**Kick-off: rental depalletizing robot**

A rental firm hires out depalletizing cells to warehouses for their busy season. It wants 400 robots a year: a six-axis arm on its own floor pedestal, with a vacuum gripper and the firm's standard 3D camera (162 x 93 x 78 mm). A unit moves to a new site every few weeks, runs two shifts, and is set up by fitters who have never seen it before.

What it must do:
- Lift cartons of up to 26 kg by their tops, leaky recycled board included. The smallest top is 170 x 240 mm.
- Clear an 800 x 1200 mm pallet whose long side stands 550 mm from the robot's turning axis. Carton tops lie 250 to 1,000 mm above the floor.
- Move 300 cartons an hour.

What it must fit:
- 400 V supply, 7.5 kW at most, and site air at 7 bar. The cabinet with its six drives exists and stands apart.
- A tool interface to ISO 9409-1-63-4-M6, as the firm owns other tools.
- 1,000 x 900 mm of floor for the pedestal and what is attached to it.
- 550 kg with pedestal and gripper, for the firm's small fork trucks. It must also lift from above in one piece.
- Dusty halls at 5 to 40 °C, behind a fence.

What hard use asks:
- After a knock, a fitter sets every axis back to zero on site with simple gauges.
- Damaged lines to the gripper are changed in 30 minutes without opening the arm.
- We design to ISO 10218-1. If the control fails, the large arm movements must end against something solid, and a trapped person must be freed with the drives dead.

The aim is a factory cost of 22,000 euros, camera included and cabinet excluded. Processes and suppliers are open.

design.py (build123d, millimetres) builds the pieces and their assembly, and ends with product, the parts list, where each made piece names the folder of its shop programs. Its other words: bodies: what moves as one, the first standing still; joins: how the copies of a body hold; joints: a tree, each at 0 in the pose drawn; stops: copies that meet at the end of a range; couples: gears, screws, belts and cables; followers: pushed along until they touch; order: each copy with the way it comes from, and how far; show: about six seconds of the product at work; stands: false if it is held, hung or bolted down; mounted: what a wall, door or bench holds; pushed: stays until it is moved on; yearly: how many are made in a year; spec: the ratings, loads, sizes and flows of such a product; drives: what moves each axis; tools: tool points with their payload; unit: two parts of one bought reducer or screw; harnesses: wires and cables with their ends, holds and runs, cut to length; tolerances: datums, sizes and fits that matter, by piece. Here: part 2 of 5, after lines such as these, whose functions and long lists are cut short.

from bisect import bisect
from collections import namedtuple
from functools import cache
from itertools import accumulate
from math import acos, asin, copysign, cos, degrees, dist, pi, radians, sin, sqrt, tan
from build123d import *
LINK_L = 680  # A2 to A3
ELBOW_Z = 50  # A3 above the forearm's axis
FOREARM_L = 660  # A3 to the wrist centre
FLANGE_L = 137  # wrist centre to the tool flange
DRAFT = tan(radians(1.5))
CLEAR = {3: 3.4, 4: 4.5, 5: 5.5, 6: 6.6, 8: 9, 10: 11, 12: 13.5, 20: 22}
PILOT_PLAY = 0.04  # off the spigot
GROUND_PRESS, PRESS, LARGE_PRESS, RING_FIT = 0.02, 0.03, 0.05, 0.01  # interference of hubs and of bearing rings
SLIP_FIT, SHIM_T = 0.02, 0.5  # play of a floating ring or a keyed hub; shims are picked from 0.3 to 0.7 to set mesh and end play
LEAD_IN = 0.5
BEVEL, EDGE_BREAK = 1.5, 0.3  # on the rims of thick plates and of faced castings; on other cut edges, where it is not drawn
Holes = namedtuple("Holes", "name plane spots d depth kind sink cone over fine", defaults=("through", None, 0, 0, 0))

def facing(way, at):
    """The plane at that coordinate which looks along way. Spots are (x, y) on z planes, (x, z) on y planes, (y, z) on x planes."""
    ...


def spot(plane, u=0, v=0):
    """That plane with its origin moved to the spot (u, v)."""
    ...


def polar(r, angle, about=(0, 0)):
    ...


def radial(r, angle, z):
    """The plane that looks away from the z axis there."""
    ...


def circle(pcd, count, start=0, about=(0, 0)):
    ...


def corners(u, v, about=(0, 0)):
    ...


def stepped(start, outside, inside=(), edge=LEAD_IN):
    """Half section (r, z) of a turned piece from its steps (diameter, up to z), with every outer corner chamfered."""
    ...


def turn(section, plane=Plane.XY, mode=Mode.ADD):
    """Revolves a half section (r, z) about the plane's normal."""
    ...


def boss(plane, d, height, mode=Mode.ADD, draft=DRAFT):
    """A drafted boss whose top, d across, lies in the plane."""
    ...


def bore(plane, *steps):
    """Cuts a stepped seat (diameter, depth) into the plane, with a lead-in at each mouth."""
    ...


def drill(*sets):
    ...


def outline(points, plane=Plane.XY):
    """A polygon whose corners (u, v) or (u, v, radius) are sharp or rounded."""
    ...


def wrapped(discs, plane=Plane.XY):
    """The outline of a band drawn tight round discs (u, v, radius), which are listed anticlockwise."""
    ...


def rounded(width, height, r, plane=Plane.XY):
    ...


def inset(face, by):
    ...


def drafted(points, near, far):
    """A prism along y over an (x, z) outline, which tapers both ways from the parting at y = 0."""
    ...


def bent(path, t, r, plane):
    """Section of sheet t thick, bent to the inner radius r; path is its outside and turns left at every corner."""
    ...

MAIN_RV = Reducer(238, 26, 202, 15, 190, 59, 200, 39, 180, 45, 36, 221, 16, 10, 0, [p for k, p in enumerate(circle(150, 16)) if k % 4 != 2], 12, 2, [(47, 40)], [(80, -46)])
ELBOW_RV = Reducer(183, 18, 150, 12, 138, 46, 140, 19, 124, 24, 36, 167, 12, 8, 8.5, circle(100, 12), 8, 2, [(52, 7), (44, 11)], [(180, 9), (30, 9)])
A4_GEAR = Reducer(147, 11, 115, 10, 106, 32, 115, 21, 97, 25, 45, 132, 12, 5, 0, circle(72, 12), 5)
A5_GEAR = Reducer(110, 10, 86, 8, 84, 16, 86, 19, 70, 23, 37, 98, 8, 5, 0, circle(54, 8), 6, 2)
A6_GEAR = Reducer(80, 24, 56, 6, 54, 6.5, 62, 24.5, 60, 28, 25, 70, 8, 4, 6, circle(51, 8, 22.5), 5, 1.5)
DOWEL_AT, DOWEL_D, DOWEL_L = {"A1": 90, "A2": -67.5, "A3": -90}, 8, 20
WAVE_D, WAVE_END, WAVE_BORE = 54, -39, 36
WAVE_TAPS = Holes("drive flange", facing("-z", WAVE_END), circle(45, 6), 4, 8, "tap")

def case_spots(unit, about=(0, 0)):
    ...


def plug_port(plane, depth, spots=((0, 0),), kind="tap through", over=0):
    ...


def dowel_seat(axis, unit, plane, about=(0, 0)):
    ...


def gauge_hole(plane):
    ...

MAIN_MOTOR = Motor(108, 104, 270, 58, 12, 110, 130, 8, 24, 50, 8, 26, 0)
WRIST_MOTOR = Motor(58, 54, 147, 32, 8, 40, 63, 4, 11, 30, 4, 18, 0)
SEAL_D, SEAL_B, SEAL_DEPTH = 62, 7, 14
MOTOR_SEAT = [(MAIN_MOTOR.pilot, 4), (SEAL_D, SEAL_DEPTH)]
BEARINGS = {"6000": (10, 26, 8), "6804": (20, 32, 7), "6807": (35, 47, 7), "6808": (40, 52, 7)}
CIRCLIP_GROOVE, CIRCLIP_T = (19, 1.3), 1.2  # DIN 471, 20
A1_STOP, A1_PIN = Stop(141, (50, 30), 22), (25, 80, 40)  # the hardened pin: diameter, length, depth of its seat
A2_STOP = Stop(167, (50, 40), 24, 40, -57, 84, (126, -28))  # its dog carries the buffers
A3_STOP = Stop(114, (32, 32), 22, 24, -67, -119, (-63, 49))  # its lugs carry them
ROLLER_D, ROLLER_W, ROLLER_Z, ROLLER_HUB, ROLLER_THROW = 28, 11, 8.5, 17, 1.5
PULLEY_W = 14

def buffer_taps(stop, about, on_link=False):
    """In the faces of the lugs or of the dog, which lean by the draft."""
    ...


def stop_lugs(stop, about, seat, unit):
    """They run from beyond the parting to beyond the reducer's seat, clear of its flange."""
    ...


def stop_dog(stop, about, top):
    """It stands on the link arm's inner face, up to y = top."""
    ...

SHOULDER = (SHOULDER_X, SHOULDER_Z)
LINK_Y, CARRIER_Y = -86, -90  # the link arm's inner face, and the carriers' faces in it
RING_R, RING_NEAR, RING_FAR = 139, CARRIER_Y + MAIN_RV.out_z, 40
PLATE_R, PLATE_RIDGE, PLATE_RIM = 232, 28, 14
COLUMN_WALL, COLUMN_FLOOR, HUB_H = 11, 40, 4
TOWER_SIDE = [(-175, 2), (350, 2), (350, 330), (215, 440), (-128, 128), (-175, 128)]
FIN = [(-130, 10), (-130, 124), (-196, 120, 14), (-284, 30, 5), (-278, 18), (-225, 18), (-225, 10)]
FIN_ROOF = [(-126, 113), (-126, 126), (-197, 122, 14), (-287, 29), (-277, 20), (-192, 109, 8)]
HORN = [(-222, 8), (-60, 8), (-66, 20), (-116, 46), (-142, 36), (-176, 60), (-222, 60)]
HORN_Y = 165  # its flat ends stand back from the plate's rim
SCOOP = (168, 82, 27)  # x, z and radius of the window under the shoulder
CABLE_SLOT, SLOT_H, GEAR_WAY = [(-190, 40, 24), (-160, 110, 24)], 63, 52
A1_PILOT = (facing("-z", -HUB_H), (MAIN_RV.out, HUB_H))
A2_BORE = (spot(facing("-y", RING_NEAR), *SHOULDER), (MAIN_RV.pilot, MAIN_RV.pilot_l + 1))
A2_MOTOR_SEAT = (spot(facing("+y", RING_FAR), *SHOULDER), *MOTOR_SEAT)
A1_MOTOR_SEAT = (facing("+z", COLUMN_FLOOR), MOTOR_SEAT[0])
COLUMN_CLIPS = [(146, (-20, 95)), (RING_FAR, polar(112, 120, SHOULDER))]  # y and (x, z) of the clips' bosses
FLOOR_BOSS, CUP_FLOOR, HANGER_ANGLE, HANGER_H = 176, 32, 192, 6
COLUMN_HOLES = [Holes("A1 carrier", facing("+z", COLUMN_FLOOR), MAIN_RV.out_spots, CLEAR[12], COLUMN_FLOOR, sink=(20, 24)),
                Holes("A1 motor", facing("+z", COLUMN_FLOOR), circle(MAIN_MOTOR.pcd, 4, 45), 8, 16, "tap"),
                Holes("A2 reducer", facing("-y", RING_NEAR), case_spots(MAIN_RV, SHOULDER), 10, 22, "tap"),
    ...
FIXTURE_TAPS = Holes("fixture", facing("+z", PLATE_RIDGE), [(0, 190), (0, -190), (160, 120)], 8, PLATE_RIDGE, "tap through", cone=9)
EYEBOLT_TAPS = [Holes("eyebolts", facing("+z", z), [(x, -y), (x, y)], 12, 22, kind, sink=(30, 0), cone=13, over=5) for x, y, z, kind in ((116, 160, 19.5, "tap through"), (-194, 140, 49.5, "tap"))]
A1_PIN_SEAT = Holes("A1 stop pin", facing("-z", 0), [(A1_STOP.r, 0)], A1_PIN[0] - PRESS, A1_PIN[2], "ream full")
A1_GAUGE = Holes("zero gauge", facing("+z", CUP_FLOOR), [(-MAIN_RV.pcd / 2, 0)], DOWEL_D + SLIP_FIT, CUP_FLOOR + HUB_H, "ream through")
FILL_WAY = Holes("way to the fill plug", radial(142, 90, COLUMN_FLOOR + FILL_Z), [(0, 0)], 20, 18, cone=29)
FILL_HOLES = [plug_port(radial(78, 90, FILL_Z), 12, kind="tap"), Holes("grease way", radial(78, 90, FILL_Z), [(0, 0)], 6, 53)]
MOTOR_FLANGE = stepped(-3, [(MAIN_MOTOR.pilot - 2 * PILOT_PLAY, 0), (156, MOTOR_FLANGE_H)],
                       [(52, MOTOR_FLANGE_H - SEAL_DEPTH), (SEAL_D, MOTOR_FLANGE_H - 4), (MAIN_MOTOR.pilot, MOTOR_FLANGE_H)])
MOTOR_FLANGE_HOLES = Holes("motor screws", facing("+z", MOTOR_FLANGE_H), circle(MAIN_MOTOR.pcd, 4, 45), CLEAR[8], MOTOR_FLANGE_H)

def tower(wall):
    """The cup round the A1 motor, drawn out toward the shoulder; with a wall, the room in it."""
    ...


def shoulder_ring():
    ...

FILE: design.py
def column_plate():
    with BuildPart() as plate:
        under = PLATE_R * tan(radians(1.2))
        roof = [(-PLATE_R - 1, under), (0, 0), (PLATE_R + 1, under), (PLATE_R + 1, PLATE_RIM), (0, PLATE_RIDGE), (-PLATE_R - 1, PLATE_RIM)]
        extrude(outline(roof, Plane.YZ), 300, both=True)
        for x0, x1, step in ((-150, -18, 5), (66, 138, 4)):  # raised lands along the draw
            land = lambda y, top: outline([(x0 + abs(y) * DRAFT, 8), (x1 - abs(y) * DRAFT, 8), (x1 - abs(y) * DRAFT - 3, top + step), (x0 + abs(y) * DRAFT + 3, top + step)], Plane.XZ.offset(-y))
            loft([land(-PLATE_R - 1, PLATE_RIM), land(0, PLATE_RIDGE), land(PLATE_R + 1, PLATE_RIM)], ruled=True)
        horn = lambda y: outline([(x - abs(y) * DRAFT * (x + 140) / 80, z - abs(y) * 2 * DRAFT * (z - 8) / 52) for x, z in HORN], Plane.XZ.offset(-y))
        loft([horn(-HORN_Y), horn(0), horn(HORN_Y)], ruled=True)
        extrude(wrapped([(0, 0, PLATE_R), (-165, 140, 50), (-196, 0, 40), (-165, -140, 50)], Plane.XY.offset(-1)), 100, mode=Mode.INTERSECT)
    return plate.part


@cache
def column_casting():
    with BuildPart() as column:
        add(tower(0))
        add(drafted(TOWER_SIDE, -170, 170), mode=Mode.INTERSECT)
        add(column_plate())
        add(shoulder_ring())
        add(drafted(FIN, -8, 8))
        add(drafted(FIN_ROOF, -12, 44))
        boss(facing("-z", -HUB_H), 208, 12, draft=0.5)
        boss(spot(facing("+y", COLUMN_CLIPS[0][0]), *COLUMN_CLIPS[0][1]), 24, 20, draft=0.2)
    return column.part


@cache
def column_room():
    """The core of the cup, with the windows under the shoulder and the way for the A1 input gear."""
    with BuildPart() as room:
        add(tower(COLUMN_WALL))
        split(bisect_by=Plane.XY.offset(CUP_FLOOR))
        boss(facing("+z", COLUMN_FLOOR), FLOOR_BOSS, 10, Mode.SUBTRACT, 0.5)
        boss(spot(facing("+z", A1_PIN_SEAT.depth + 12), A1_STOP.r, 0), 46, 22, Mode.SUBTRACT, 0.2)
        turn([(0, -70), (RING_R - 6, -70), (RING_R - 6, 70), (0, 70)], spot(facing("+y", 0), *SHOULDER), Mode.SUBTRACT)
        add(shoulder_ring(), mode=Mode.SUBTRACT)
        turn([(0, -85), (SCOOP[2] - 2, -85), (SCOOP[2] + 1, 0), (SCOOP[2] - 2, 85), (0, 85)], spot(facing("+y", 0), *SCOOP[:2]))
        Cylinder(GEAR_WAY / 2, 100)
    return room.part


def gear_room(unit, through):
    """Half section of the cored room behind a reducer's seat."""
    r, back = unit.pilot / 2 - 3, -unit.back_l - 3
    return [(0, 3), (r, 3), (r, back + 3), (r - 3, back), (GEAR_WAY / 2, back), (GEAR_WAY / 2, -through), (0, -through)]


def make_column():
    with BuildPart() as column:
        add(column_casting())
        add(column_room(), mode=Mode.SUBTRACT)
        turn(gear_room(MAIN_RV, RING_FAR - RING_NEAR), A2_BORE[0], Mode.SUBTRACT)
        extrude(wrapped(CABLE_SLOT, Plane.XY.offset(-1)), SLOT_H + 1, mode=Mode.SUBTRACT)
        for seat in (A1_PILOT, A1_MOTOR_SEAT, A2_BORE, A2_MOTOR_SEAT):
            bore(*seat)
        drill(*COLUMN_HOLES, FIXTURE_TAPS, *EYEBOLT_TAPS, A1_PIN_SEAT, A1_GAUGE, FILL_WAY)
        for holes in EYEBOLT_TAPS:  # spot faces with chamfered rims
            r, top = holes.sink[0] / 2, LEAD_IN + holes.over
            for at in holes.spots:
                turn([(0, 0), (r, 0), (r, LEAD_IN), (r + holes.over, top), (0, top)], spot(holes.plane, *at), Mode.SUBTRACT)
    return column.part


def make_motor_flange():
    with BuildPart() as flange:
        turn(MOTOR_FLANGE)
        drill(MOTOR_FLANGE_HOLES, *FILL_HOLES)
    return flange.part


# ---------------------------------------------------------------- link arm: origin on A2, z toward A3
ELBOW = (0, LINK_L)
LINK_ROOT, LINK_HEAD, LINK_HUB = 110, 89, 124
LINK_WAIST, LINK_WAIST_Z = 72, 490
LINK_FACE = [(-108, -130), (-186, 160), (-193, 330), (-187, 490), (-126, 790)]  # y of the outer face at z
LINK_DEEP, LINK_TAPER, LINK_EDGE = -200, 5, 14
LINK_WALL, LINK_ROOM, LINK_WINDOWS, LINK_WINDOW = 10, (104, 548), (244, 493), 64
DOG_TOPS, DOG_PAD = (-31, -57), (70, 24)  # y to which the dogs of A2 and A3 stand; width and thickness of the wall under that of A2
A2_BUFFER_TAPS = buffer_taps(A2_STOP, (0, 0), on_link=True)
SHOULDER_RECESS, SHOULDER_FLOOR = 176, -116
ELBOW_RECESS, ELBOW_FLOOR = [(0, LINK_L, 62), (0, LINK_L - 84, 34)], -112
LINK_PADS, PAD_X = [(157, -191), (501, -191)], 16  # z and y of the pads for hose brackets, and x of their holes
HUB_PADS, HUB_PAD_Y = [(3, 48), (-42, 26)], -110  # angle and length of the flats on the hub's rim, and where they end
HEAD_BOSSES = [(71, 122, 22, -150), (85, 90, 16, -112)]  # radius, angle, diameter and y of the bosses on the head
LINK_CLIP = (22, 290)
COVER_T = 3
COVER_SPOTS = circle(150, 4, 45)
LINK_PILOTS = [(facing("+y", LINK_Y), (MAIN_RV.out, LINK_Y - CARRIER_Y)), (spot(facing("+y", LINK_Y), *ELBOW), (ELBOW_RV.out, LINK_Y - CARRIER_Y))]
CARRIER_WASHERS = {"A2": (13, 20, 2), "A3": (8.4, 15, 1.6)}  # ISO 7092; they keep the screws' heads from sinking into the casting
LINK_HOLES = [Holes("A2 carrier", facing("-y", SHOULDER_FLOOR), MAIN_RV.out_spots, CLEAR[12], CARRIER_Y - SHOULDER_FLOOR, sink=(21, 15)),
              Holes("A3 carrier", facing("-y", ELBOW_FLOOR), [(x, z + LINK_L) for x, z in ELBOW_RV.out_spots], CLEAR[8], CARRIER_Y - ELBOW_FLOOR, sink=(16, 11)),
              Holes("shoulder cover", facing("-y", SHOULDER_FLOOR), COVER_SPOTS, 4, 11, "tap"),
              Holes("elbow cap", facing("-y", ELBOW_FLOOR), [ELBOW], 10, 13, "tap"),
              *[Holes("bracket pad", facing("-y", y), [(-PAD_X, z), (PAD_X, z)], 8, 18, "tap through", cone=9) for z, y in LINK_PADS],
              Holes("harness clip", facing("+y", LINK_Y), [LINK_CLIP], 6, LINK_WALL + 2, "tap through")]
LINK_EARTH = Holes("earth screw", facing("+y", LINK_Y), [(40, 385)], 6, LINK_WALL + 2, "tap through")
LINK_DRAIN = Holes("drain", facing("+y", LINK_Y), [(-PAD_X, LINK_PADS[0][0])], 7, DOG_PAD[1] + 2)  # also passes a screw of the fixture
LINK_GAUGES = Holes("zero gauge", facing("+y", LINK_Y), [polar(MAIN_RV.pcd / 2, DOWEL_AT["A2"]), polar(ELBOW_RV.pcd / 2, DOWEL_AT["A3"], ELBOW)], DOWEL_D + SLIP_FIT, 34, "ream through")
SHOULDER_COVER_HOLES = Holes("screws", facing("+z", COVER_T), COVER_SPOTS, CLEAR[4], COVER_T, cone=9)
CAP_H, CAP_RELIEF = 36, (7.8, -3.15)
ELBOW_CAP = [(0, -14), (3.8, -14), (5, -12.8), (5, CAP_RELIEF[1]), (CAP_RELIEF[0] / 2, CAP_RELIEF[1]), (CAP_RELIEF[0] / 2, 0), *stepped(0, [(30, CAP_H - 7), (94, CAP_H)], edge=1.2)[:-1]]
SPANNER_HOLES = Holes("pin spanner", facing("+z", CAP_H), circle(60, 2), 5, 4, "blind")


def link_outline(y, less):
    root, head, waist = LINK_ROOT - less, LINK_HEAD - less, LINK_WAIST - less
    with BuildSketch(Plane.XZ.offset(-y)) as sketch:
        with BuildLine():
            for z, r in ((0, root), (LINK_L, head)):  # a hollow arc from the waist runs into each end
                sweep_r = ((z - LINK_WAIST_Z) ** 2 + waist ** 2 - r ** 2) / (2 * (r - waist))
                x, rise, _ = Vector(waist + sweep_r, LINK_WAIST_Z - z).normalized()
                for side in (-1, 1):
                    TangentArc((side * waist, LINK_WAIST_Z), (side * x * r, z + rise * r), tangent=(0, z - LINK_WAIST_Z))
                ThreePointArc((-x * r, z + rise * r), (0, z - copysign(r, rise)), (x * r, z + rise * r))
        make_face()
    return sketch.sketch.face()


def link_beam(wall):
    with BuildPart() as beam:
        extrude(link_outline(LINK_Y - wall, wall), LINK_Y - LINK_DEEP, taper=LINK_TAPER)
        with BuildSketch(Plane.YZ):
            with BuildLine():
                foot, *middle, head = [(y + wall, z) for y, z in LINK_FACE]
                crown = ThreePointArc(*middle)
                TangentArc(crown @ 0, foot, tangent=-(crown % 0))
                TangentArc(crown @ 1, head, tangent=crown % 1)
                Polyline(head, (-260, head[1]), (-260, foot[1]), foot)
            make_face()
        extrude(amount=150, both=True, mode=Mode.SUBTRACT)
        fillet(beam.edges().filter_by(GeomType.LINE, reverse=True).filter_by(lambda e: e.bounding_box().max.Y < LINK_Y - 10), LINK_EDGE - wall)
        if wall:
            fillet(beam.faces().sort_by(Axis.Y)[-1].edges(), 3)
    return beam.part


@cache
def link_casting():
    with BuildPart() as link:
        add(link_beam(0))
        turn([(0, LINK_Y), (LINK_HUB, LINK_Y), (LINK_HUB - 1, -106), (LINK_HUB - 6, -112), (96, -121), (0, -121)], facing("+y", 0))
        for stop, about, top in zip((A2_STOP, A3_STOP), ((0, 0), ELBOW), DOG_TOPS):
            add(stop_dog(stop, about, top))
        for z, y in LINK_PADS:
            loft([rounded(62 + more, 30 + more, 14 + more / 2, spot(facing("-y", y + more), 0, z)) for more in (0, 8)])
        boss(facing("+y", SHOULDER_FLOOR), SHOULDER_RECESS, 90, Mode.SUBTRACT, 0.035)
        loft([wrapped([(x, z, r + more) for x, z, r in ELBOW_RECESS], Plane.XZ.offset(-y)) for y, more in ((ELBOW_FLOOR, 0), (LINK_DEEP, 4))], mode=Mode.SUBTRACT)
        for angle, length in HUB_PADS:
            pad = spot(facing("-y", LINK_Y), *polar(LINK_HUB - 8, angle)).rotated((0, -angle, 0))
            extrude(rounded(24, length, 4, pad), LINK_Y - HUB_PAD_Y, taper=2)
        for r, angle, d, y in HEAD_BOSSES:
            boss(spot(facing("-y", y), *polar(r, angle, ELBOW)), d, LINK_Y - y)
    return link.part


@cache
def link_room():
    with BuildPart() as room:
        add(link_beam(LINK_WALL))
        extrude(rounded(260, LINK_ROOM[1] - LINK_ROOM[0], 70, spot(facing("-y", 0), 0, sum(LINK_ROOM) / 2)), 250, mode=Mode.INTERSECT)
        extrude(rounded(2 * DOG_PAD[1], DOG_PAD[0], 10, spot(Plane.YZ, LINK_Y, A2_STOP.r)), LINK_HUB, both=True, mode=Mode.SUBTRACT)
        for z in LINK_WINDOWS:
            boss(spot(facing("+y", LINK_Y + 40), 0, z), LINK_WINDOW - 3, 60, draft=0.04)
    return room.part


def make_link_arm():
    with BuildPart() as link:
        add(link_casting())
        add(link_room(), mode=Mode.SUBTRACT)
        for seat in LINK_PILOTS:
            bore(*seat)
        drill(*LINK_HOLES, *A2_BUFFER_TAPS, LINK_EARTH, LINK_DRAIN, LINK_GAUGES)
    return link.part


def make_shoulder_cover():
    with BuildPart() as cover:
        with BuildSketch():
            Circle(SHOULDER_RECESS / 2 - 2)
        extrude(amount=COVER_T)
        drill(SHOULDER_COVER_HOLES)
    return cover.part


def make_elbow_cover():
    with BuildPart() as cover:
        extrude(wrapped([(x, z - LINK_L, r - 2) for x, z, r in ELBOW_RECESS]), COVER_T)
        with Locations(polar(*HEAD_BOSSES[0][:2])):
            Hole(HEAD_BOSSES[0][2] / 2 + 3)
        Hole(CLEAR[10] / 2)
    return cover.part


def make_elbow_cap():
    with BuildPart() as cap:
        turn(ELBOW_CAP)
        drill(SPANNER_HOLES)
    return cap.part


# ---------------------------------------------------------------- arm housing and forearm: origin on A4 under A3, x toward the wrist
ARM_REAR, ARM_FRONT, ARM_WALL, BULKHEAD = -165, 450, 7, 18
ARM_ROWS = [(ARM_REAR, -138, 138, 44, 6), (-130, -124, 140, 45, 5), (-70, -90, 142, 49, 3.8), (0, -66, 134, 52, 3), (70, -60, 96, 53, 2.5),
            (140, -59, 68, 55, 2.3), (240, -57, 59, 56, 2.1), (330, -55, 55, 55, 2), (400, -55, 55, 55, 2)]  # x, bottom, top, half width, fullness
ARM_BARREL = [(0, 342), (52, 342), (58, 360), (67, 374), (77, 384), (80, 394), (80, ARM_FRONT - 3), (77, ARM_FRONT), (0, ARM_FRONT)]
BARREL_ROOM = [(0, 352), (42, 352), (55, 392), (55, ARM_FRONT + 40), (0, ARM_FRONT + 40)]
A3 = (0, ELBOW_Z)
ELBOW_R, ELBOW_NEAR, ELBOW_FAR, ELBOW_BOSS = 96, CARRIER_Y + ELBOW_RV.out_z, 60, 76
A3_BUFFER_TAPS = buffer_taps(A3_STOP, A3)
ARM_CLIPS = [("-y", -45, (-38, -74)), ("+y", 50, (-38, -74)), ("+y", 60, (300, -12))]
BULKHEAD_TAPS = Holes("socket bracket", facing("+y", 60), [(128, -14), (156, -14)], 6, 13, "tap")
ARM_BOSSES = ARM_CLIPS + [("+y", BULKHEAD_TAPS.plane.origin.Y, at) for at in BULKHEAD_TAPS.spots]
EYE_SPOTS, EYE_Z = [(-146, 0), (-10, 0)], 156
ARM_GAUGE = gauge_hole(spot(facing("+z", 80), ARM_FRONT - 22, 0))
A3_BORE = (spot(facing("-y", ELBOW_NEAR), *A3), (ELBOW_RV.pilot, ELBOW_RV.pilot_l + 1))
A3_MOTOR_SEAT = (spot(facing("+y", ELBOW_FAR), *A3), MOTOR_SEAT[0])
A4_BORE = (facing("+x", ARM_FRONT), (A4_GEAR.pilot, A4_GEAR.pilot_l + 1))
TUBE_FLOAT = 2  # the reducer locates the A4 tube; its rear bearing slides in the seat as the arm warms
LINE_ZONE = 0.1  # position of the two seats of A4
TUBE_SEAT = (facing("-x", ARM_REAR), (BEARINGS["6807"][1] + SLIP_FIT, BEARINGS["6807"][2] + TUBE_FLOAT), (43, BULKHEAD + 1))
CASE_SPOTS, CASE_PINS = [*corners(33, 48), (0, 127), (0, -127)], [(-33, 70), (-33, -70)]
ARM_HOLES = [Holes("A3 reducer", facing("-y", ELBOW_NEAR), case_spots(ELBOW_RV, A3), 8, 18, "tap"),
             dowel_seat("A3", ELBOW_RV, facing("-y", ELBOW_NEAR), A3),
             Holes("A3 motor", facing("+y", ELBOW_FAR), circle(MAIN_MOTOR.pcd, 4, 45, A3), 8, 15, "tap"),
             Holes("A4 reducer", facing("+x", ARM_FRONT), case_spots(A4_GEAR), 5, 12, "tap"),
             Holes("belt housing", facing("-x", ARM_REAR), CASE_SPOTS, 6, 11.5, "tap"),
             Holes("belt housing pins", facing("-x", ARM_REAR), CASE_PINS, 5, 8, "ream full"),
             Holes("lifting eyes", facing("+z", EYE_Z), EYE_SPOTS, 8, 14, "tap"),
             *[Holes("harness clip", facing(way, y), [at], 6, 13, "tap") for way, y, at in ARM_CLIPS]]


def arm_section(x, bottom, top, half, fullness):
    """A full oval across x, whose two halves lean in from the parting at y = 0."""
    middle, tall, edges = (top + bottom) / 2, (top - bottom) / 2, []
    for side in (half, -half):
        turns = [(k * pi / 200, sin(k * pi / 200) ** (2 / fullness) if 0 < k < 200 else 0) for k in range(201)]
        fine = [Vector(x, side * rise, middle + (tall - half * DRAFT * rise) * copysign(abs(cos(t)) ** (2 / fullness), cos(t))) for t, rise in turns]
        run = [0, *accumulate((b - a).length for a, b in zip(fine, fine[1:]))]
        marks = [(bisect(run, run[-1] * k / 16) - 1, run[-1] * k / 16) for k in range(1, 16)]
        points = [fine[0], *(fine[i] + (fine[i + 1] - fine[i]) * ((s - run[i]) / (run[i + 1] - run[i])) for i, s in marks), fine[-1]]
        ways = [Vector(0, way * side, -half * DRAFT).normalized() * (run[-1] / 16) for way in (1, -1)]
        edges.append(Edge.make_spline(points, ways, parameters=list(range(17)), scale=False))
    return Face(Wire(edges))


def elbow_bosses():
    with BuildPart() as bosses:
        turn([(0, ELBOW_NEAR), (ELBOW_R - 1 - BEVEL, ELBOW_NEAR), (ELBOW_R - 1, ELBOW_NEAR + BEVEL), (ELBOW_R + 1, 0), (ELBOW_R, 22), (ELBOW_BOSS + 2, 46),
              (ELBOW_BOSS, ELBOW_FAR - BEVEL), (ELBOW_BOSS - BEVEL, ELBOW_FAR), (0, ELBOW_FAR)], spot(facing("+y", 0), *A3))
        add(stop_lugs(A3_STOP, A3, ELBOW_NEAR, ELBOW_RV))
    return bosses.part


@cache
def arm_casting():
    with BuildPart() as arm:
        loft([arm_section(*row) for row in ARM_ROWS])
        turn(ARM_BARREL, facing("+x", 0))
        add(elbow_bosses())
        for at in EYE_SPOTS:
            boss(spot(facing("+z", EYE_Z), *at), 22, 24, draft=0.2)
        for way, y, at in ARM_BOSSES:
            boss(spot(facing(way, y), *at), 20, abs(y), draft=0.06)
    return arm.part


@cache
def arm_room():
    w = ARM_WALL
    with BuildPart() as room:
        loft([arm_section(x, bottom + w + 1, top - w - 1, half - w, n) for x, bottom, top, half, n in ARM_ROWS])
        split(bisect_by=facing("+x", ARM_REAR + BULKHEAD))
        boss(spot(facing("+y", ELBOW_NEAR + 27), *A3), 2 * ELBOW_R - 4, 30, Mode.SUBTRACT)
        boss(spot(facing("-y", ELBOW_FAR - 22), *A3), 2 * ELBOW_BOSS - 2, 30, Mode.SUBTRACT)
        for way, y, at in ARM_BOSSES:
            boss(spot(facing(way, y), *at), 26, 19, Mode.SUBTRACT, -0.2)
        turn(BARREL_ROOM, facing("+x", 0))
        turn(gear_room(ELBOW_RV, ELBOW_FAR - ELBOW_NEAR + 3), A3_BORE[0])
    return room.part


def make_arm_housing():
    with BuildPart() as arm:
        add(arm_casting())
        add(arm_room(), mode=Mode.SUBTRACT)
        for seat in (A3_BORE, A3_MOTOR_SEAT, A4_BORE, TUBE_SEAT):
            bore(*seat)
        drill(*ARM_HOLES, *A3_BUFFER_TAPS, BULKHEAD_TAPS, ARM_GAUGE)
    return arm.part


# The robot's harness ends at this bracket on the forearm's far side, and the tool's lines plug in there
PANEL_T, PANEL_X, PANEL_Z, PANEL_W, PANEL_STEP = 3, 178, -44, 84, 27
PANEL_PATH = [(116, 60), (PANEL_X, 60), (PANEL_X, 98)]
PANEL_HOLES = [Holes("screws", facing("+y", PANEL_PATH[0][1] + PANEL_T), BULKHEAD_TAPS.spots, CLEAR[6] + 0.4, PANEL_T),
               Holes("sockets", facing("+x", PANEL_X), [(83, PANEL_Z + k * PANEL_STEP) for k in (1, 0, -1)], 16.3, PANEL_T)]


def make_socket_bracket():
    with BuildPart() as bracket:
        extrude(bent(PANEL_PATH, PANEL_T, PANEL_T, Plane.XY.offset(PANEL_Z)), PANEL_W / 2, both=True)
        drill(*PANEL_HOLES)
    return bracket.part


# ---------------------------------------------------------------- belt housing: origin on the arm's rear face, z to the rear, y up
MOTOR_STEP = 90
CASE_W, CASE_L, CASE_R, CASE_H, CASE_PAD, PAD_CORNER = 86, 274, 28, 39, 62, 8
WRIST_SEATS = {"A4": (-MOTOR_STEP, 40), "A5": (MOTOR_STEP, 57), "A6": (0, 79)}  # y and z of each motor's seat
BELT_Z = {"A4": 8, "A5": 25}
SLIDE_W, SLIDE_L, SLIDE_T, SLIDE_TRAVEL, SLIDE_SPOTS = CASE_W, 60, 6, 2, corners(35, 21)  # the two belt motors slide so far each way to set the tension
SLIDE_SEATS = {axis: spot(facing("+z", WRIST_SEATS[axis][1] - SLIDE_T), 0, WRIST_SEATS[axis][0]) for axis in BELT_Z}
A6_MOTOR_SEAT = facing("+z", WRIST_SEATS["A6"][1])
STEP_Y, PULLEY_WAY = MOTOR_STEP - SLIDE_L / 2 - SLIDE_TRAVEL, 42
SLIDE_TAPS = Holes("motor", facing("+z", SLIDE_T), circle(WRIST_MOTOR.pcd, 4, 45), 4, SLIDE_T, "tap through")
MOTOR_TEETH, SHAFT_TEETH, WRIST_TEETH = 24, 32, 20
BELT_ROOM, BELT_ROOM_H = [(0, -MOTOR_STEP, 23), (0, 0, 30), (0, MOTOR_STEP, 23), (0, 0, 30)], 29
UPPER_ROOM, UPPER_ROOM_H = [(0, 0, 29), (0, MOTOR_STEP, 22)], 34
COUPLING_Z, COUPLING_L, CLAMP_SPOTS = 33, 30, [(-8.75, 5.5), (-8.75, 24.5)]
# Through two windows in the far side a finger leads each belt onto its motor's pulley, and plucks it for the tension
BELT_WINDOW, BELT_WINDOWS = (40, 48, 8), [(-80, 20), (80, BELT_ROOM_H)]  # y and height of each
BELT_COVER = [(-109, 0.3, 2), (109, 0.3, 2), (109, 46, 4), (62, 46, 4), (50, 33, 4), (-109, 33, 4)]
BELT_COVER_TAPS = Holes("belt cover", facing("-x", -CASE_W / 2), [(-90, 26), (0, 16), (90, 38)], 4, 8.5, "tap")
BELT_COVER_HOLES = Holes("screws", facing("-z", 0), BELT_COVER_TAPS.spots, CLEAR[4], COVER_T, cone=9)
CASE_HOLES = [Holes("screws", facing("+z", CASE_H), CASE_SPOTS, CLEAR[6], CASE_H, sink=(11, 8.5), over=12),
              Holes("pins", facing("-z", 0), [(-y, z) for y, z in CASE_PINS], 5.03, 9, "ream"),
              *[Holes(f"{axis} motor plate", seat, SLIDE_SPOTS, 4, 8, "tap") for axis, seat in SLIDE_SEATS.items()],
              Holes("A6 motor", A6_MOTOR_SEAT, SLIDE_TAPS.spots, 4, 9.5, "tap"),
              plug_port(facing("-x", -CASE_PAD / 2), 17, [(CLAMP_SPOTS[1][0], COUPLING_Z + CLAMP_SPOTS[1][1])])]  # the key's way to the coupling


def belt_window(y, height):
    return rounded(*BELT_WINDOW, spot(facing("+z", height), 10 - CASE_W / 2, y))


def make_belt_housing():
    with BuildPart() as case:
        low, high, top = [seat.origin.Z for seat in (*SLIDE_SEATS.values(), A6_MOTOR_SEAT)]
        stairs = [(-CASE_L, 0), (CASE_L, 0), (CASE_L, high), (STEP_Y, high), (STEP_Y, CASE_H), (-STEP_Y, CASE_H), (-STEP_Y, low), (-CASE_L, low)]
        extrude(rounded(CASE_W, CASE_L, CASE_R), high)
        extrude(outline(stairs, Plane.YZ), CASE_W, both=True, mode=Mode.INTERSECT)
        extrude(rounded(CASE_PAD, CASE_PAD, PAD_CORNER), top)
        bore(A6_MOTOR_SEAT, (WRIST_MOTOR.pilot, top))
        for seat in SLIDE_SEATS.values():
            bore(seat, (PULLEY_WAY, seat.origin.Z))
        extrude(wrapped(BELT_ROOM), BELT_ROOM_H, mode=Mode.SUBTRACT)
        extrude(wrapped(UPPER_ROOM), UPPER_ROOM_H, mode=Mode.SUBTRACT)
        for y, height in BELT_WINDOWS:
            extrude(belt_window(y, height), -height, mode=Mode.SUBTRACT)
        drill(*CASE_HOLES, BELT_COVER_TAPS)
    return case.part


def make_belt_cover():
    with BuildPart() as cover:
        extrude(outline(BELT_COVER), COVER_T)
        drill(BELT_COVER_HOLES)
    return cover.part


def make_motor_plate():
    with BuildPart() as plate:
        with BuildSketch():
            RectangleRounded(SLIDE_W, SLIDE_L, 6)
            Circle(WRIST_MOTOR.pilot / 2 + 0.15, mode=Mode.SUBTRACT)
            with Locations(*SLIDE_SPOTS):
                SlotCenterToCenter(2 * SLIDE_TRAVEL, CLEAR[4], rotation=90, mode=Mode.SUBTRACT)
        extrude(amount=SLIDE_T)
        drill(SLIDE_TAPS)
    return plate.part


# ---------------------------------------------------------------- the three shafts in the forearm: z toward the wrist
A5_SHAFT_D, A6_SHAFT_D, A5_SHAFT_BORE, SEAT_STEP = 20, 10, 13, 1  # gears sit on ground seats, one step thinner
A5_NEEDLES, A6_NEEDLES = (26, 16), (14, 14)  # HK2016 and HK1014, both sealed: outside and width
NEEDLES_Z, THRUST_T = 16, 0.95  # both rear cups lie clear of their pulleys' keys and screws; a washer at each end of the A5 shaft locates the A6 shaft
REAR_6804_Z = 31  # from the A4 output: clear of the sleeve's press fit, with the A5 shaft's circlip behind it
# The A4 tube's ground end is pressed into its hub, which holds 60 N m. In front it hangs in a disc coupling, which gives 1 degree, and so puts no bending on the reducer
TUBE_D, TUBE_WALL, TUBE_END_D, A4_PULLEY_BORE, SHAFT_WAY = 30, 2.5, 29.5, 34, 23
HUB_X, HUB_L, HUB_SOCKET = ARM_REAR - BELT_Z["A4"] - PULLEY_W / 2, 56, 20
DISC_D, DISC_L, DISC_HUB, DISC_GAP = 56, 44, 20, 12  # the coupling: diameter, length, length of each hub, distance from the reducer's input
DISC_SPOTS = [(-21, z) for z in (7, DISC_L - 7)]
DISC_HOLES = Holes("clamp screws", facing("+y", DISC_D / 2), DISC_SPOTS, CLEAR[5], DISC_D / 2, sink=(9, 21))
DISC_TAPS = Holes("clamp screws", facing("+y", -0.5), DISC_SPOTS, 5, 21, "tap through")
TUBE_HUB = stepped(0, [(A4_PULLEY_BORE - SLIP_FIT, 15), (BEARINGS["6807"][0] + RING_FIT, 22), (38, HUB_L)],
                   [(A5_NEEDLES[0] - PRESS, NEEDLES_Z + A5_NEEDLES[1]), (SHAFT_WAY, HUB_L - HUB_SOCKET), (TUBE_END_D, HUB_L)])
DRIVE_FLANGE = stepped(-DISC_GAP - DISC_HUB, [(TUBE_D, -6), (WAVE_D, 0), (WAVE_BORE - PILOT_PLAY, 4)], [(SHAFT_WAY, 4)])
DRIVE_FLANGE_HOLES = Holes("screws", facing("-z", -6), WAVE_TAPS.spots, CLEAR[4], 6)
TUBE_X, DISC_X = HUB_X + HUB_L - HUB_SOCKET, ARM_FRONT + WAVE_END - DISC_GAP - DISC_L
TUBE_L = DISC_X + DISC_HUB - TUBE_X
A5_SHAFT_X, A6_SHAFT_X = ARM_REAR - BELT_Z["A5"] - PULLEY_W / 2, ARM_REAR - COUPLING_Z - 14
A5_SHAFT_L, A6_SHAFT_L = FOREARM_L - 28 - A5_SHAFT_X, FOREARM_L - 13 - A6_SHAFT_X
CIRCLIP_Z = ARM_FRONT + A4_GEAR.out_z + REAR_6804_Z - A5_SHAFT_X
A5_SEAT_D, A6_SEAT_D = A5_SHAFT_D - SEAT_STEP + GROUND_PRESS, A6_SHAFT_D - SEAT_STEP + GROUND_PRESS
A5_GEAR_Z, A6_GEAR_Z = A5_SHAFT_L - 18, A6_SHAFT_L - 14
CUP_D, CUP_SEATS = A6_NEEDLES[0] - RING_FIT, (NEEDLES_Z, A5_SHAFT_L - A6_NEEDLES[1])
# Every end and step that meets a lip or a ring on the way in, and the idle wall of the circlip's groove, is a polished cone of 15 degrees
RAMP = 1.9  # its length for a step of 1 on the diameter
Shaft = namedtuple("Shaft", "d hole outside inside", defaults=((),))  # outside, inside: corners (diameter, z) from the rear end on
A4_TUBE = Shaft(TUBE_D, TUBE_D - 2 * TUBE_WALL, [(TUBE_D - SEAT_STEP, 0), (TUBE_END_D + LARGE_PRESS, RAMP), (TUBE_END_D + LARGE_PRESS, HUB_SOCKET + 1),
                                                 (TUBE_D, HUB_SOCKET + 1 + RAMP), (TUBE_D, TUBE_L - RAMP), (TUBE_D - SEAT_STEP, TUBE_L)])
A5_SHAFT = Shaft(A5_SHAFT_D, A5_SHAFT_BORE,
                 [(A5_SHAFT_D - SEAT_STEP, 0), (A5_SHAFT_D, RAMP), (A5_SHAFT_D, CIRCLIP_Z - CIRCLIP_GROOVE[1]), (CIRCLIP_GROOVE[0], CIRCLIP_Z - CIRCLIP_GROOVE[1]),
                  (CIRCLIP_GROOVE[0], CIRCLIP_Z), (A5_SHAFT_D, CIRCLIP_Z + RAMP), (A5_SHAFT_D, A5_GEAR_Z), (A5_SEAT_D, A5_GEAR_Z), (A5_SEAT_D, A5_SHAFT_L)],
                 [(CUP_D + 2 * LEAD_IN, 0), (CUP_D, LEAD_IN), (CUP_D, NEEDLES_Z + A6_NEEDLES[1]), (A5_SHAFT_BORE, NEEDLES_Z + A6_NEEDLES[1]),
                  (A5_SHAFT_BORE, CUP_SEATS[1]), (CUP_D, CUP_SEATS[1]), (CUP_D, A5_SHAFT_L - LEAD_IN), (CUP_D + 2 * LEAD_IN, A5_SHAFT_L)])
A6_SHAFT = Shaft(A6_SHAFT_D, 0, [(A6_SHAFT_D - SEAT_STEP, 0), (A6_SHAFT_D, RAMP), (A6_SHAFT_D, A6_GEAR_Z - RAMP), (A6_SEAT_D, A6_GEAR_Z), (A6_SEAT_D, A6_SHAFT_L)])
# Each cross shaft takes its gear on the bench; its pulley slides on over a key, and an end screw draws it against the shoulder
CROSS_START, CROSS_SHOULDER, CROSS_SHAFT_L = 13, 48.5, 59.5
CROSS_STEPS = [(A6_SEAT_D, 14), (A6_SHAFT_D, CROSS_SHOULDER), (A6_SHAFT_D - SEAT_STEP - SLIP_FIT / 2, CROSS_SHAFT_L)]
KEY_W, KEY_L, KEY_SEAT = 3, 8, spot(facing("+x", 2.7), 0, 54)  # DIN 6885 A
A4_KEY_SEAT, A5_KEY_SEAT = [spot(facing("+x", d / 2 - 0.6 * KEY_W), 0, PULLEY_W / 2) for d in (A4_PULLEY_BORE, A5_SHAFT_D)]
END_TAP = Holes("end screw", facing("+z", CROSS_SHAFT_L), [(0, 0)], 3, 9, "tap")
END_WASHER, END_RECESS = (3.2, 12, 1.5), (14, 4)
CLAMP_HOLES = Holes("clamp screws", facing("+y", 13), CLAMP_SPOTS, CLEAR[3], 13, sink=(6, 10))
CLAMP_TAPS = Holes("clamp screws", facing("+y", -0.5), CLAMP_SPOTS, 3, 10, "tap through")
STEADY_BUSH = stepped(0, [(A5_SHAFT_BORE - 0.3, 16)], [(A6_SHAFT_D - 0.08, 16)], 0.3)  # keeps the inner shaft from whirling


def make_tube_hub():
    with BuildPart() as hub:
        turn(TUBE_HUB)
        add(make_pulley_key(A4_KEY_SEAT), mode=Mode.SUBTRACT)
    return hub.part


def make_drive_flange():
    with BuildPart() as flange:
        turn(DRIVE_FLANGE)
        drill(DRIVE_FLANGE_HOLES)
    return flange.part


def make_disc_coupling():
    """Its pack of discs is drawn as a plain waist"""
    with BuildPart() as coupling:
        turn(stepped(0, [(DISC_D, DISC_HUB), (DISC_D - 4, DISC_L - DISC_HUB), (DISC_D, DISC_L)], [(TUBE_D, DISC_HUB), (TUBE_D - 4, DISC_L - DISC_HUB), (TUBE_D, DISC_L)]))
        with Locations(*[(x, 0, z) for x, z in DISC_SPOTS]):  # slits of the clamping hubs
            Box(16, 1, 14, mode=Mode.SUBTRACT)
        drill(DISC_HOLES, DISC_TAPS)
    return coupling.part


def make_shaft(size):
    inside = size.inside or [(size.hole, size.outside[k][1]) for k in (0, -1)]
    with BuildPart() as shaft:
        turn([(d / 2, z) for d, z in size.outside + inside[::-1]])
    return shaft.part


def make_a4_tube():
    return make_shaft(A4_TUBE)


def make_a5_shaft():
    with BuildPart() as shaft:
        add(make_shaft(A5_SHAFT))
        add(make_pulley_key(A5_KEY_SEAT), mode=Mode.SUBTRACT)
    return shaft.part


def make_a6_shaft():
    return make_shaft(A6_SHAFT)

def cross_section(more=0):
    """With square shoulders, and a lead-in at each end."""
    steps = [(d / 2 + more, z) for (d, high), low in zip(CROSS_STEPS, [0, *(z for _, z in CROSS_STEPS)]) for z in (low, high)]
    (first, _), (last, end) = steps[0], steps[-1]
    return [(0, 0), (first - more - 0.3, 0), (first, 0.3 + more), *steps[1:-1], (last, end - 0.3 - more), (last - more - 0.3, end), (0, end)]


def make_pulley_key(seat=KEY_SEAT):
    with BuildPart() as key:
        with BuildSketch(seat):
            SlotOverall(KEY_L, KEY_W, rotation=90)
        extrude(amount=KEY_W)
    return key.part


def make_cross_shaft():
    with BuildPart() as shaft:
        turn(cross_section())
        add(make_pulley_key(), mode=Mode.SUBTRACT)
        drill(END_TAP)
    return shaft.part


def make_steady_bush():
    with BuildPart() as bush:
        turn(STEADY_BUSH)
    return bush.part


def make_coupling():
    """Its bellows is drawn as a plain waist"""
    with BuildPart() as coupling:
        turn(stepped(0, [(25, 11), (21, 19), (25, COUPLING_L)], [(A6_SHAFT_D, 14.5), (WRIST_MOTOR.shaft, COUPLING_L)], 0.3))
        with Locations((0, 0, 15)):
            Box(WRIST_MOTOR.shaft / 2 + 1.8, WRIST_MOTOR.key, 15, align=(Align.MIN, Align.CENTER, Align.MIN), mode=Mode.SUBTRACT)
        with Locations(*[(x, 0, z) for x, z in CLAMP_SPOTS]):  # slits of the clamping hubs
            Box(12, 1, 12, mode=Mode.SUBTRACT)
        drill(CLAMP_HOLES, CLAMP_TAPS)
    return coupling.part


# ---------------------------------------------------------------- straight mitre gears: origin at the apex, hub toward +z
Mitre = namedtuple("Mitre", "teeth face hole back hub land end")
MODULE, BACKLASH = 2, 0.16
BIG_MITRE = Mitre(24, 8, A5_SHAFT_D - SEAT_STEP, 28, 28, 23.6, 46)
SMALL_MITRE = Mitre(16, 6, A6_SHAFT_D - SEAT_STEP, 19, 16, 12.8, 27)
WRIST_PULLEY_HUB = [(22, 7.9), (SMALL_MITRE.land, 8.5)]


def cone_point(gear, height, share=1):
    """(r, z) of a point so high over the pitch cone at the heel, drawn in toward the apex by share."""
    r = gear.teeth * MODULE / 2
    return (r + height / sqrt(2)) * share, (r - height / sqrt(2)) * share


def mitre_section(gear):
    toe = 1 - gear.face / (gear.teeth * MODULE / sqrt(2))
    front, tip, hole = cone_point(gear, MODULE, toe), cone_point(gear, MODULE), gear.hole / 2
    dish = cone_point(gear, -1.5 * MODULE, toe)
    return [(hole + 0.3, dish[1]), dish, (front[0] - 0.3, front[1] + 0.3), (front[0] + 0.3, front[1] + 0.3), (tip[0] - 0.2, tip[1] - 0.2), (tip[0] - 0.2, tip[1] + 0.2),
            (sum(tip) - gear.back, gear.back), (gear.hub / 2, gear.back), (gear.hub / 2, gear.end - 1), (gear.hub / 2 - 0.4, gear.end - 0.6),
            (gear.land / 2, gear.end - 0.6), (gear.land / 2, gear.end), (hole + 0.3, gear.end), (hole, gear.end - 0.3), (hole, dish[1] + 0.3)]


def mitre_flank(gear):
    """Root, foot, pitch point and tip of one flank of the gap on +x, in the plane z = 1; the involute is that of the back cone."""
    r = gear.teeth * MODULE / sqrt(2)
    base, points = r * cos(radians(20)), []
    roll = lambda rho: tan(acos(min(base / rho, 1))) - acos(min(base / rho, 1))
    for height in (-1.25 * MODULE, max(base - r, -MODULE), 0, 1.3 * MODULE):
        angle = ((pi * MODULE / 4 + BACKLASH / 2) / r + roll(r + height) - roll(r)) * sqrt(2)
        radius, z = cone_point(gear, height)
        points.append((radius * cos(angle) / z, radius * sin(angle) / z))
    return points


def tooth_gap(gear, z):
    root, foot, pitch, tip = [Vector(x, y) * z for x, y in mitre_flank(gear)]
    other = lambda p: Vector(p.X, -p.Y)
    with BuildSketch(Plane.XY.offset(z)) as gap:
        with BuildLine():
            Polyline(foot, root, other(root), other(foot))
            ThreePointArc(foot, pitch, tip)
            ThreePointArc(other(foot), other(pitch), other(tip))
            Line(tip, other(tip))
        make_face()
    return gap.sketch.face()


@cache
def make_mitre_gear(gear):
    with BuildPart() as wheel:
        turn(mitre_section(gear))
        gap = loft([tooth_gap(gear, z) for z in (gear.back / 3, gear.back + 1)], ruled=True, mode=Mode.PRIVATE)
        with PolarLocations(0, gear.teeth):
            add(gap, mode=Mode.SUBTRACT)
    return wheel.part


def make_a5_mitre_gear():
    return make_mitre_gear(BIG_MITRE)


def make_a6_mitre_gear():
    return make_mitre_gear(SMALL_MITRE)


# ---------------------------------------------------------------- wrist housing: origin at the wrist centre, x along the forearm
A4_FACE = ARM_FRONT + A4_GEAR.out_z - FOREARM_L
WRIST_FLANGE_T, NECK_PILOT, NECK_PCD = 17, 90, 116
NECK_X = A4_FACE + WRIST_FLANGE_T
SLEEVE_D, SLEEVE_L = 40, -A4_FACE - BIG_MITRE.end
WRIST_FLANGE = stepped(-3, [(140, WRIST_FLANGE_T), (NECK_PILOT - PILOT_PLAY, WRIST_FLANGE_T + 4)], [(A4_GEAR.out, 0), (SLEEVE_D, WRIST_FLANGE_T + 4)])
WRIST_FLANGE_HOLES = [Holes("A4 output", facing("+z", WRIST_FLANGE_T + 4), A4_GEAR.out_spots, CLEAR[5], WRIST_FLANGE_T + 4, sink=(10, 9)),
                      Holes("wrist housing", facing("+z", WRIST_FLANGE_T), circle(NECK_PCD, 4), 10, WRIST_FLANGE_T + 3, "tap through")]
WRIST_GAUGE = gauge_hole(radial(70, 90, WRIST_FLANGE_T / 2))
FRONT_6804_Z, SLEEVE_SEAL, SLEEVE_SEAT = SLEEVE_L - SHIM_T - BEARINGS["6804"][2], 30, BEARINGS["6804"][1] - RING_FIT
# The front bearing is pressed onto the A5 shaft on the bench, and its standing outer ring slides into the sleeve, up to the shoulder
SLEEVE = stepped(1, [(SLEEVE_D + LARGE_PRESS, WRIST_FLANGE_T + 4), (44, SLEEVE_L)],
                 [(33, REAR_6804_Z), (SLEEVE_SEAT, REAR_6804_Z + BEARINGS["6804"][2]), (28, FRONT_6804_Z - SEAL_B - 1), (SLEEVE_SEAL, FRONT_6804_Z),
                  (BEARINGS["6804"][1] + SLIP_FIT, SLEEVE_L)])
NECK = [(69, NECK_X), (69, NECK_X + 12), (64, NECK_X + 20), (61, -120), (55, -94), (42, -68), (35, -50), (35, -20)]  # radius at x
NECK_ROOM = [(0, NECK_X - 40), (41, NECK_X - 40), (41, -104), (28, -66), (28, -20), (0, -20)]
NOSE_R, NOSE_NEAR, NOSE_STEP, NOSE_FAR, GEAR_ROOM_R = 43, -42, 24, 46, 36
NOSE = [(0, NOSE_NEAR), (NOSE_R - 1.5, NOSE_NEAR), (NOSE_R, 0), (NOSE_R, NOSE_STEP), (A5_GEAR.od / 2, NOSE_STEP + 1.5), (A5_GEAR.od / 2, NOSE_FAR), (0, NOSE_FAR)]
NOTCH_W, NOTCH_R, NOTCH_X, NOTCH_L = 28, 49, NECK_X + 14, 84
TRUNNION_D, CROSS_Z = 36, -70
A5_BORE = (facing("+y", NOSE_FAR), (A5_GEAR.pilot, A5_GEAR.back_l + 0.5), (2 * GEAR_ROOM_R, NOSE_FAR + SMALL_MITRE.end))
NECK_BORE = (facing("-x", NECK_X), (NECK_PILOT, 5))
TRUNNION_BORE = (facing("-y", NOSE_NEAR), (TRUNNION_D, -NOSE_NEAR - SMALL_MITRE.end))
NECK_HOLES = Holes("flange screws", facing("-x", NECK_X), circle(NECK_PCD, 4), CLEAR[10], NOTCH_X - NECK_X)
NOSE_TAPS = Holes("A5 reducer", facing("+y", NOSE_FAR), case_spots(A5_GEAR), 5, 12, "tap")
NECK_PLUGS = [plug_port(Plane((-108, *polar(58.5, a)), (1, 0, 0), (0, *polar(1, a))), 20, over=3) for a in (45, 225)]
A5_GAUGE_R, A5_GAUGE_D = 35, 6  # at A5 = 0 a gauge pin goes through the swing body into the nose
NOSE_GAUGE = Holes("zero gauge", facing("-y", NOSE_NEAR), [(-A5_GAUGE_R, 0)], A5_GAUGE_D, 6, "ream")
TRUNNION_END, TRUNNION_SEAL, TRUNNION_SEAL_Z = 61, 22, 44
TRUNNION_BEARINGS = (SMALL_MITRE.end + SHIM_T, TRUNNION_END - BEARINGS["6000"][2])
# The trunnion's own press fit closes the seat on the gear's side by its play
TRUNNION = stepped(SMALL_MITRE.end, [(TRUNNION_D + PRESS, -NOSE_NEAR), (43, 47), (BEARINGS["6808"][0], 55), (38, TRUNNION_END)],
                   [(BEARINGS["6000"][1] + SLIP_FIT, TRUNNION_BEARINGS[0] + BEARINGS["6000"][2]), (20, TRUNNION_SEAL_Z), (TRUNNION_SEAL, TRUNNION_BEARINGS[1]),
                    (BEARINGS["6000"][1] - RING_FIT, TRUNNION_END)])


def make_wrist_flange():
    with BuildPart() as flange:
        turn(WRIST_FLANGE)
        drill(*WRIST_FLANGE_HOLES, WRIST_GAUGE)
    return flange.part


def make_bearing_sleeve():
    with BuildPart() as sleeve:
        turn(SLEEVE)
    return sleeve.part


def make_trunnion():
    with BuildPart() as trunnion:
        turn(TRUNNION)
    return trunnion.part


def notch(way):
    """Floor of the pocket for a flange screw."""
    return rounded(NOTCH_L, NOTCH_W, 5.5, spot(facing(way, NOTCH_R if way[0] == "+" else -NOTCH_R), NOTCH_X + NOTCH_L / 2, 0))


@cache
def wrist_casting():
    with BuildPart() as wrist:
        with BuildSketch():
            with BuildLine():
                points = [(x, r) for r, x in NECK]
                Polyline(points[-2], points[-1], (NECK[-1][1], 0), (NECK_X, 0), *points[:3])
                Spline(*points[2:-1])
            make_face()
        revolve(axis=Axis.X)
        turn(NOSE, facing("+y", 0))
    return wrist.part


def make_wrist_housing():
    with BuildPart() as wrist:
        add(wrist_casting())
        turn(NECK_ROOM, facing("+x", 0), Mode.SUBTRACT)
        for seat in (A5_BORE, NECK_BORE, TRUNNION_BORE):
            bore(*seat)
        for way in ("+y", "-y", "+z", "-z"):
            extrude(notch(way), 25, mode=Mode.SUBTRACT)
        drill(NECK_HOLES, NOSE_TAPS, NOSE_GAUGE, *NECK_PLUGS)
    return wrist.part


# ---------------------------------------------------------------- swing body: origin at the wrist centre, the flange toward -z
A6_SEAT = -97
CHEEK_R, CHEEK_TIP, CHEEK_IN, CHEEK_OUT, WRIST_COVER_T, WRIST_COVER_R = 60, 36, 45, 79, 5, 4
SADDLE_Y = 42
SADDLE = [(44, A6_SEAT - 6), (44, -85), (37, -73), (25, -57.5), (7, -47)]  # one half
NOSE_ROOM = [(0, NOSE_STEP - 2), (57.5, NOSE_STEP - 2), (58.5, 60), (0, 60)]
ROLLER_AT = (18.4, CROSS_Z / 2 - ROLLER_THROW)  # takes up a belt of 245
BELT_POCKET, BELT_FLOOR, WRIST_BELT_Y = [(0, 0, 28), (0, CROSS_Z, 24), (*ROLLER_AT, 16.5)], -56, -70
CHEEK_BEARING = (facing("-y", BELT_FLOOR), (BEARINGS["6808"][1] - RING_FIT, 9), (48, 14))
CROSS_BORE = (spot(facing("-y", BELT_FLOOR), 0, CROSS_Z), (44, NOSE_NEAR - BELT_FLOOR), (TRUNNION_D, -BELT_FLOOR))
CROSS_COLLAR = [(0, -CHEEK_IN), (25, -CHEEK_IN), (24.8, -39), (20, -35), (0, -35)]  # cast round the trunnion's counterbore, at the saddle's root
A6_BORE = (facing("-z", A6_SEAT), (A6_GEAR.pilot, A6_GEAR.pilot_l + 1), (38, 30))
WRIST_COVER_SPOTS = [(-34, 34), (34, 34), (-36, -49), (36, -49)]
# Six M8 of class 12.9, tightened to 38 N m (26 kN each), hold 420 N m by friction on bare, dry faces: 1.7 times the peak of A5
SADDLE_SPOTS, SADDLE_PINS = [(-23, -85), (0, -83), (23, -85), (-19, -67), (0, -66), (19, -67)], [(-27.5, -75), (27.5, -75)]
SWING_HOLES = [Holes("cover", facing("-y", -CHEEK_OUT), WRIST_COVER_SPOTS, 4, 9, "tap"),
               Holes("drive cheek", facing("+y", SADDLE_Y), SADDLE_SPOTS, 8, 14, "tap"),
               Holes("drive cheek pins", facing("+y", SADDLE_Y), SADDLE_PINS, 5, 8, "ream"),
               Holes("A6 reducer", facing("-z", A6_SEAT), case_spots(A6_GEAR), 4, 8.5, "tap"),
               Holes("tension roller", facing("-y", BELT_FLOOR), [ROLLER_AT], 5, -BELT_FLOOR - CHEEK_IN, "tap through")]
SWING_GAUGE = Holes("zero gauge", facing("-y", -CHEEK_OUT), [(0, A5_GAUGE_R)], A5_GAUGE_D + SLIP_FIT, CHEEK_OUT - CHEEK_IN, "ream through")
SADDLE_PLUGS = [plug_port(Plane((side * 30.2, -8, -65.7), z_dir=(side * 4, 0, 3)), 22, over=2) for side in (1, -1)]
A5_FACE, DRIVE_CHEEK_IN = NOSE_FAR + A5_GEAR.out_z, 58
CHEEK_FOOT = [(-22, A6_SEAT), (22, A6_SEAT), (30, -88, 5), (34.5, -75, 5), (24, -59, 5), (-24, -59, 5), (-34.5, -75, 5), (-30, -88, 5)]
CHEEK_SEAT = (facing("-y", DRIVE_CHEEK_IN), (A5_GEAR.od + 1, A5_FACE - 3 - DRIVE_CHEEK_IN), (A5_GEAR.out, A5_FACE - DRIVE_CHEEK_IN))
CHEEK_HOLES = [Holes("A5 output", facing("+y", CHEEK_OUT), A5_GEAR.out_spots, CLEAR[6], CHEEK_OUT - A5_FACE, sink=(11, 6.2)),
               Holes("swing body", facing("+y", CHEEK_OUT), SADDLE_SPOTS, CLEAR[8], CHEEK_OUT - SADDLE_Y, sink=(14, 8.5)),
               Holes("cover", facing("+y", CHEEK_OUT), WRIST_COVER_SPOTS, 4, 9, "tap"),
               Holes("pins", facing("-y", SADDLE_Y), SADDLE_PINS, 5.03, 9, "ream")]
WRIST_COVER_HOLES = Holes("screws", facing("+z", WRIST_COVER_T), WRIST_COVER_SPOTS, CLEAR[4], WRIST_COVER_T, cone=9)


def cheek_outline(plane, more=0):
    with BuildSketch(plane) as sketch:
        add(wrapped([(0, 0, CHEEK_R + more), (0, CROSS_Z, CHEEK_TIP + more)]))
        with Locations((0, A6_SEAT)):
            Rectangle(100, 30, align=(Align.CENTER, Align.MAX), mode=Mode.SUBTRACT)
    return sketch.sketch.face()


@cache
def swing_casting():
    with BuildPart() as swing:
        root = outline(SADDLE + [(-x, z) for x, z in SADDLE[::-1]], Plane.XZ.offset(CHEEK_IN))
        loft([root, Pos(0, CHEEK_IN + SADDLE_Y, 0) * inset(root, (CHEEK_IN + SADDLE_Y) * tan(radians(1.2)))], ruled=True)
        extrude(outline([(-45, -60), (45, -60), (45, SADDLE_Y, 10), (-45, SADDLE_Y, 10)], Plane.XY.offset(A6_SEAT)), 70, mode=Mode.INTERSECT)
        turn(NOSE_ROOM, facing("+y", 0), Mode.SUBTRACT)
        turn(CROSS_COLLAR, spot(facing("+y", 0), 0, CROSS_Z))
        loft([cheek_outline(Plane.XZ.offset(CHEEK_IN), 1), cheek_outline(Plane.XZ.offset(CHEEK_OUT))])
    return swing.part


def make_swing_body():
    with BuildPart() as swing:
        add(swing_casting())
        extrude(wrapped(BELT_POCKET, facing("-y", BELT_FLOOR)), 30, mode=Mode.SUBTRACT)
        for seat in (CHEEK_BEARING, CROSS_BORE, A6_BORE):
            bore(*seat)
        drill(*SWING_HOLES, SWING_GAUGE, *SADDLE_PLUGS)
    return swing.part


def make_drive_cheek():
    with BuildPart() as cheek:
        extrude(cheek_outline(Plane.XZ.offset(-CHEEK_OUT)), CHEEK_OUT - DRIVE_CHEEK_IN)
        extrude(outline(CHEEK_FOOT, Plane.XZ.offset(-DRIVE_CHEEK_IN)), DRIVE_CHEEK_IN - SADDLE_Y)
        bore(*CHEEK_SEAT)
        drill(*CHEEK_HOLES)
    return cheek.part


def make_wrist_cover():
    with BuildPart() as cover:
        extrude(cheek_outline(Plane.XY), WRIST_COVER_T)
        fillet(cover.edges().group_by(Axis.Z)[-1], WRIST_COVER_R)
        drill(WRIST_COVER_HOLES)
    return cover.part


# ---------------------------------------------------------------- tool flange and gripper: origin on the flange's face, the foam toward -z
ISO_PCD, ISO_PILOT, ISO_D, ISO_PIN = 63, 40, 80, 6  # ISO 9409-1-63-4-M6
FLANGE_T = FLANGE_L + A6_SEAT - A6_GEAR.out_z
TOOL_FLANGE = stepped(0, [(ISO_D, FLANGE_T + 2.5)], [(ISO_PILOT, 6), (20, FLANGE_T), (A6_GEAR.out, FLANGE_T + 2.5)])
TOOL_FLANGE_HOLES = [Holes("A6 output", facing("-z", 0), A6_GEAR.out_spots, CLEAR[5], FLANGE_T, sink=(9, 7)),
                     Holes("tool screws", facing("-z", 0), circle(ISO_PCD, 4, 45), 6, FLANGE_T + 2.5, "tap through"),
                     Holes("tool pin", facing("-z", 0), [(ISO_PCD / 2, 0)], ISO_PIN, 6, "ream")]
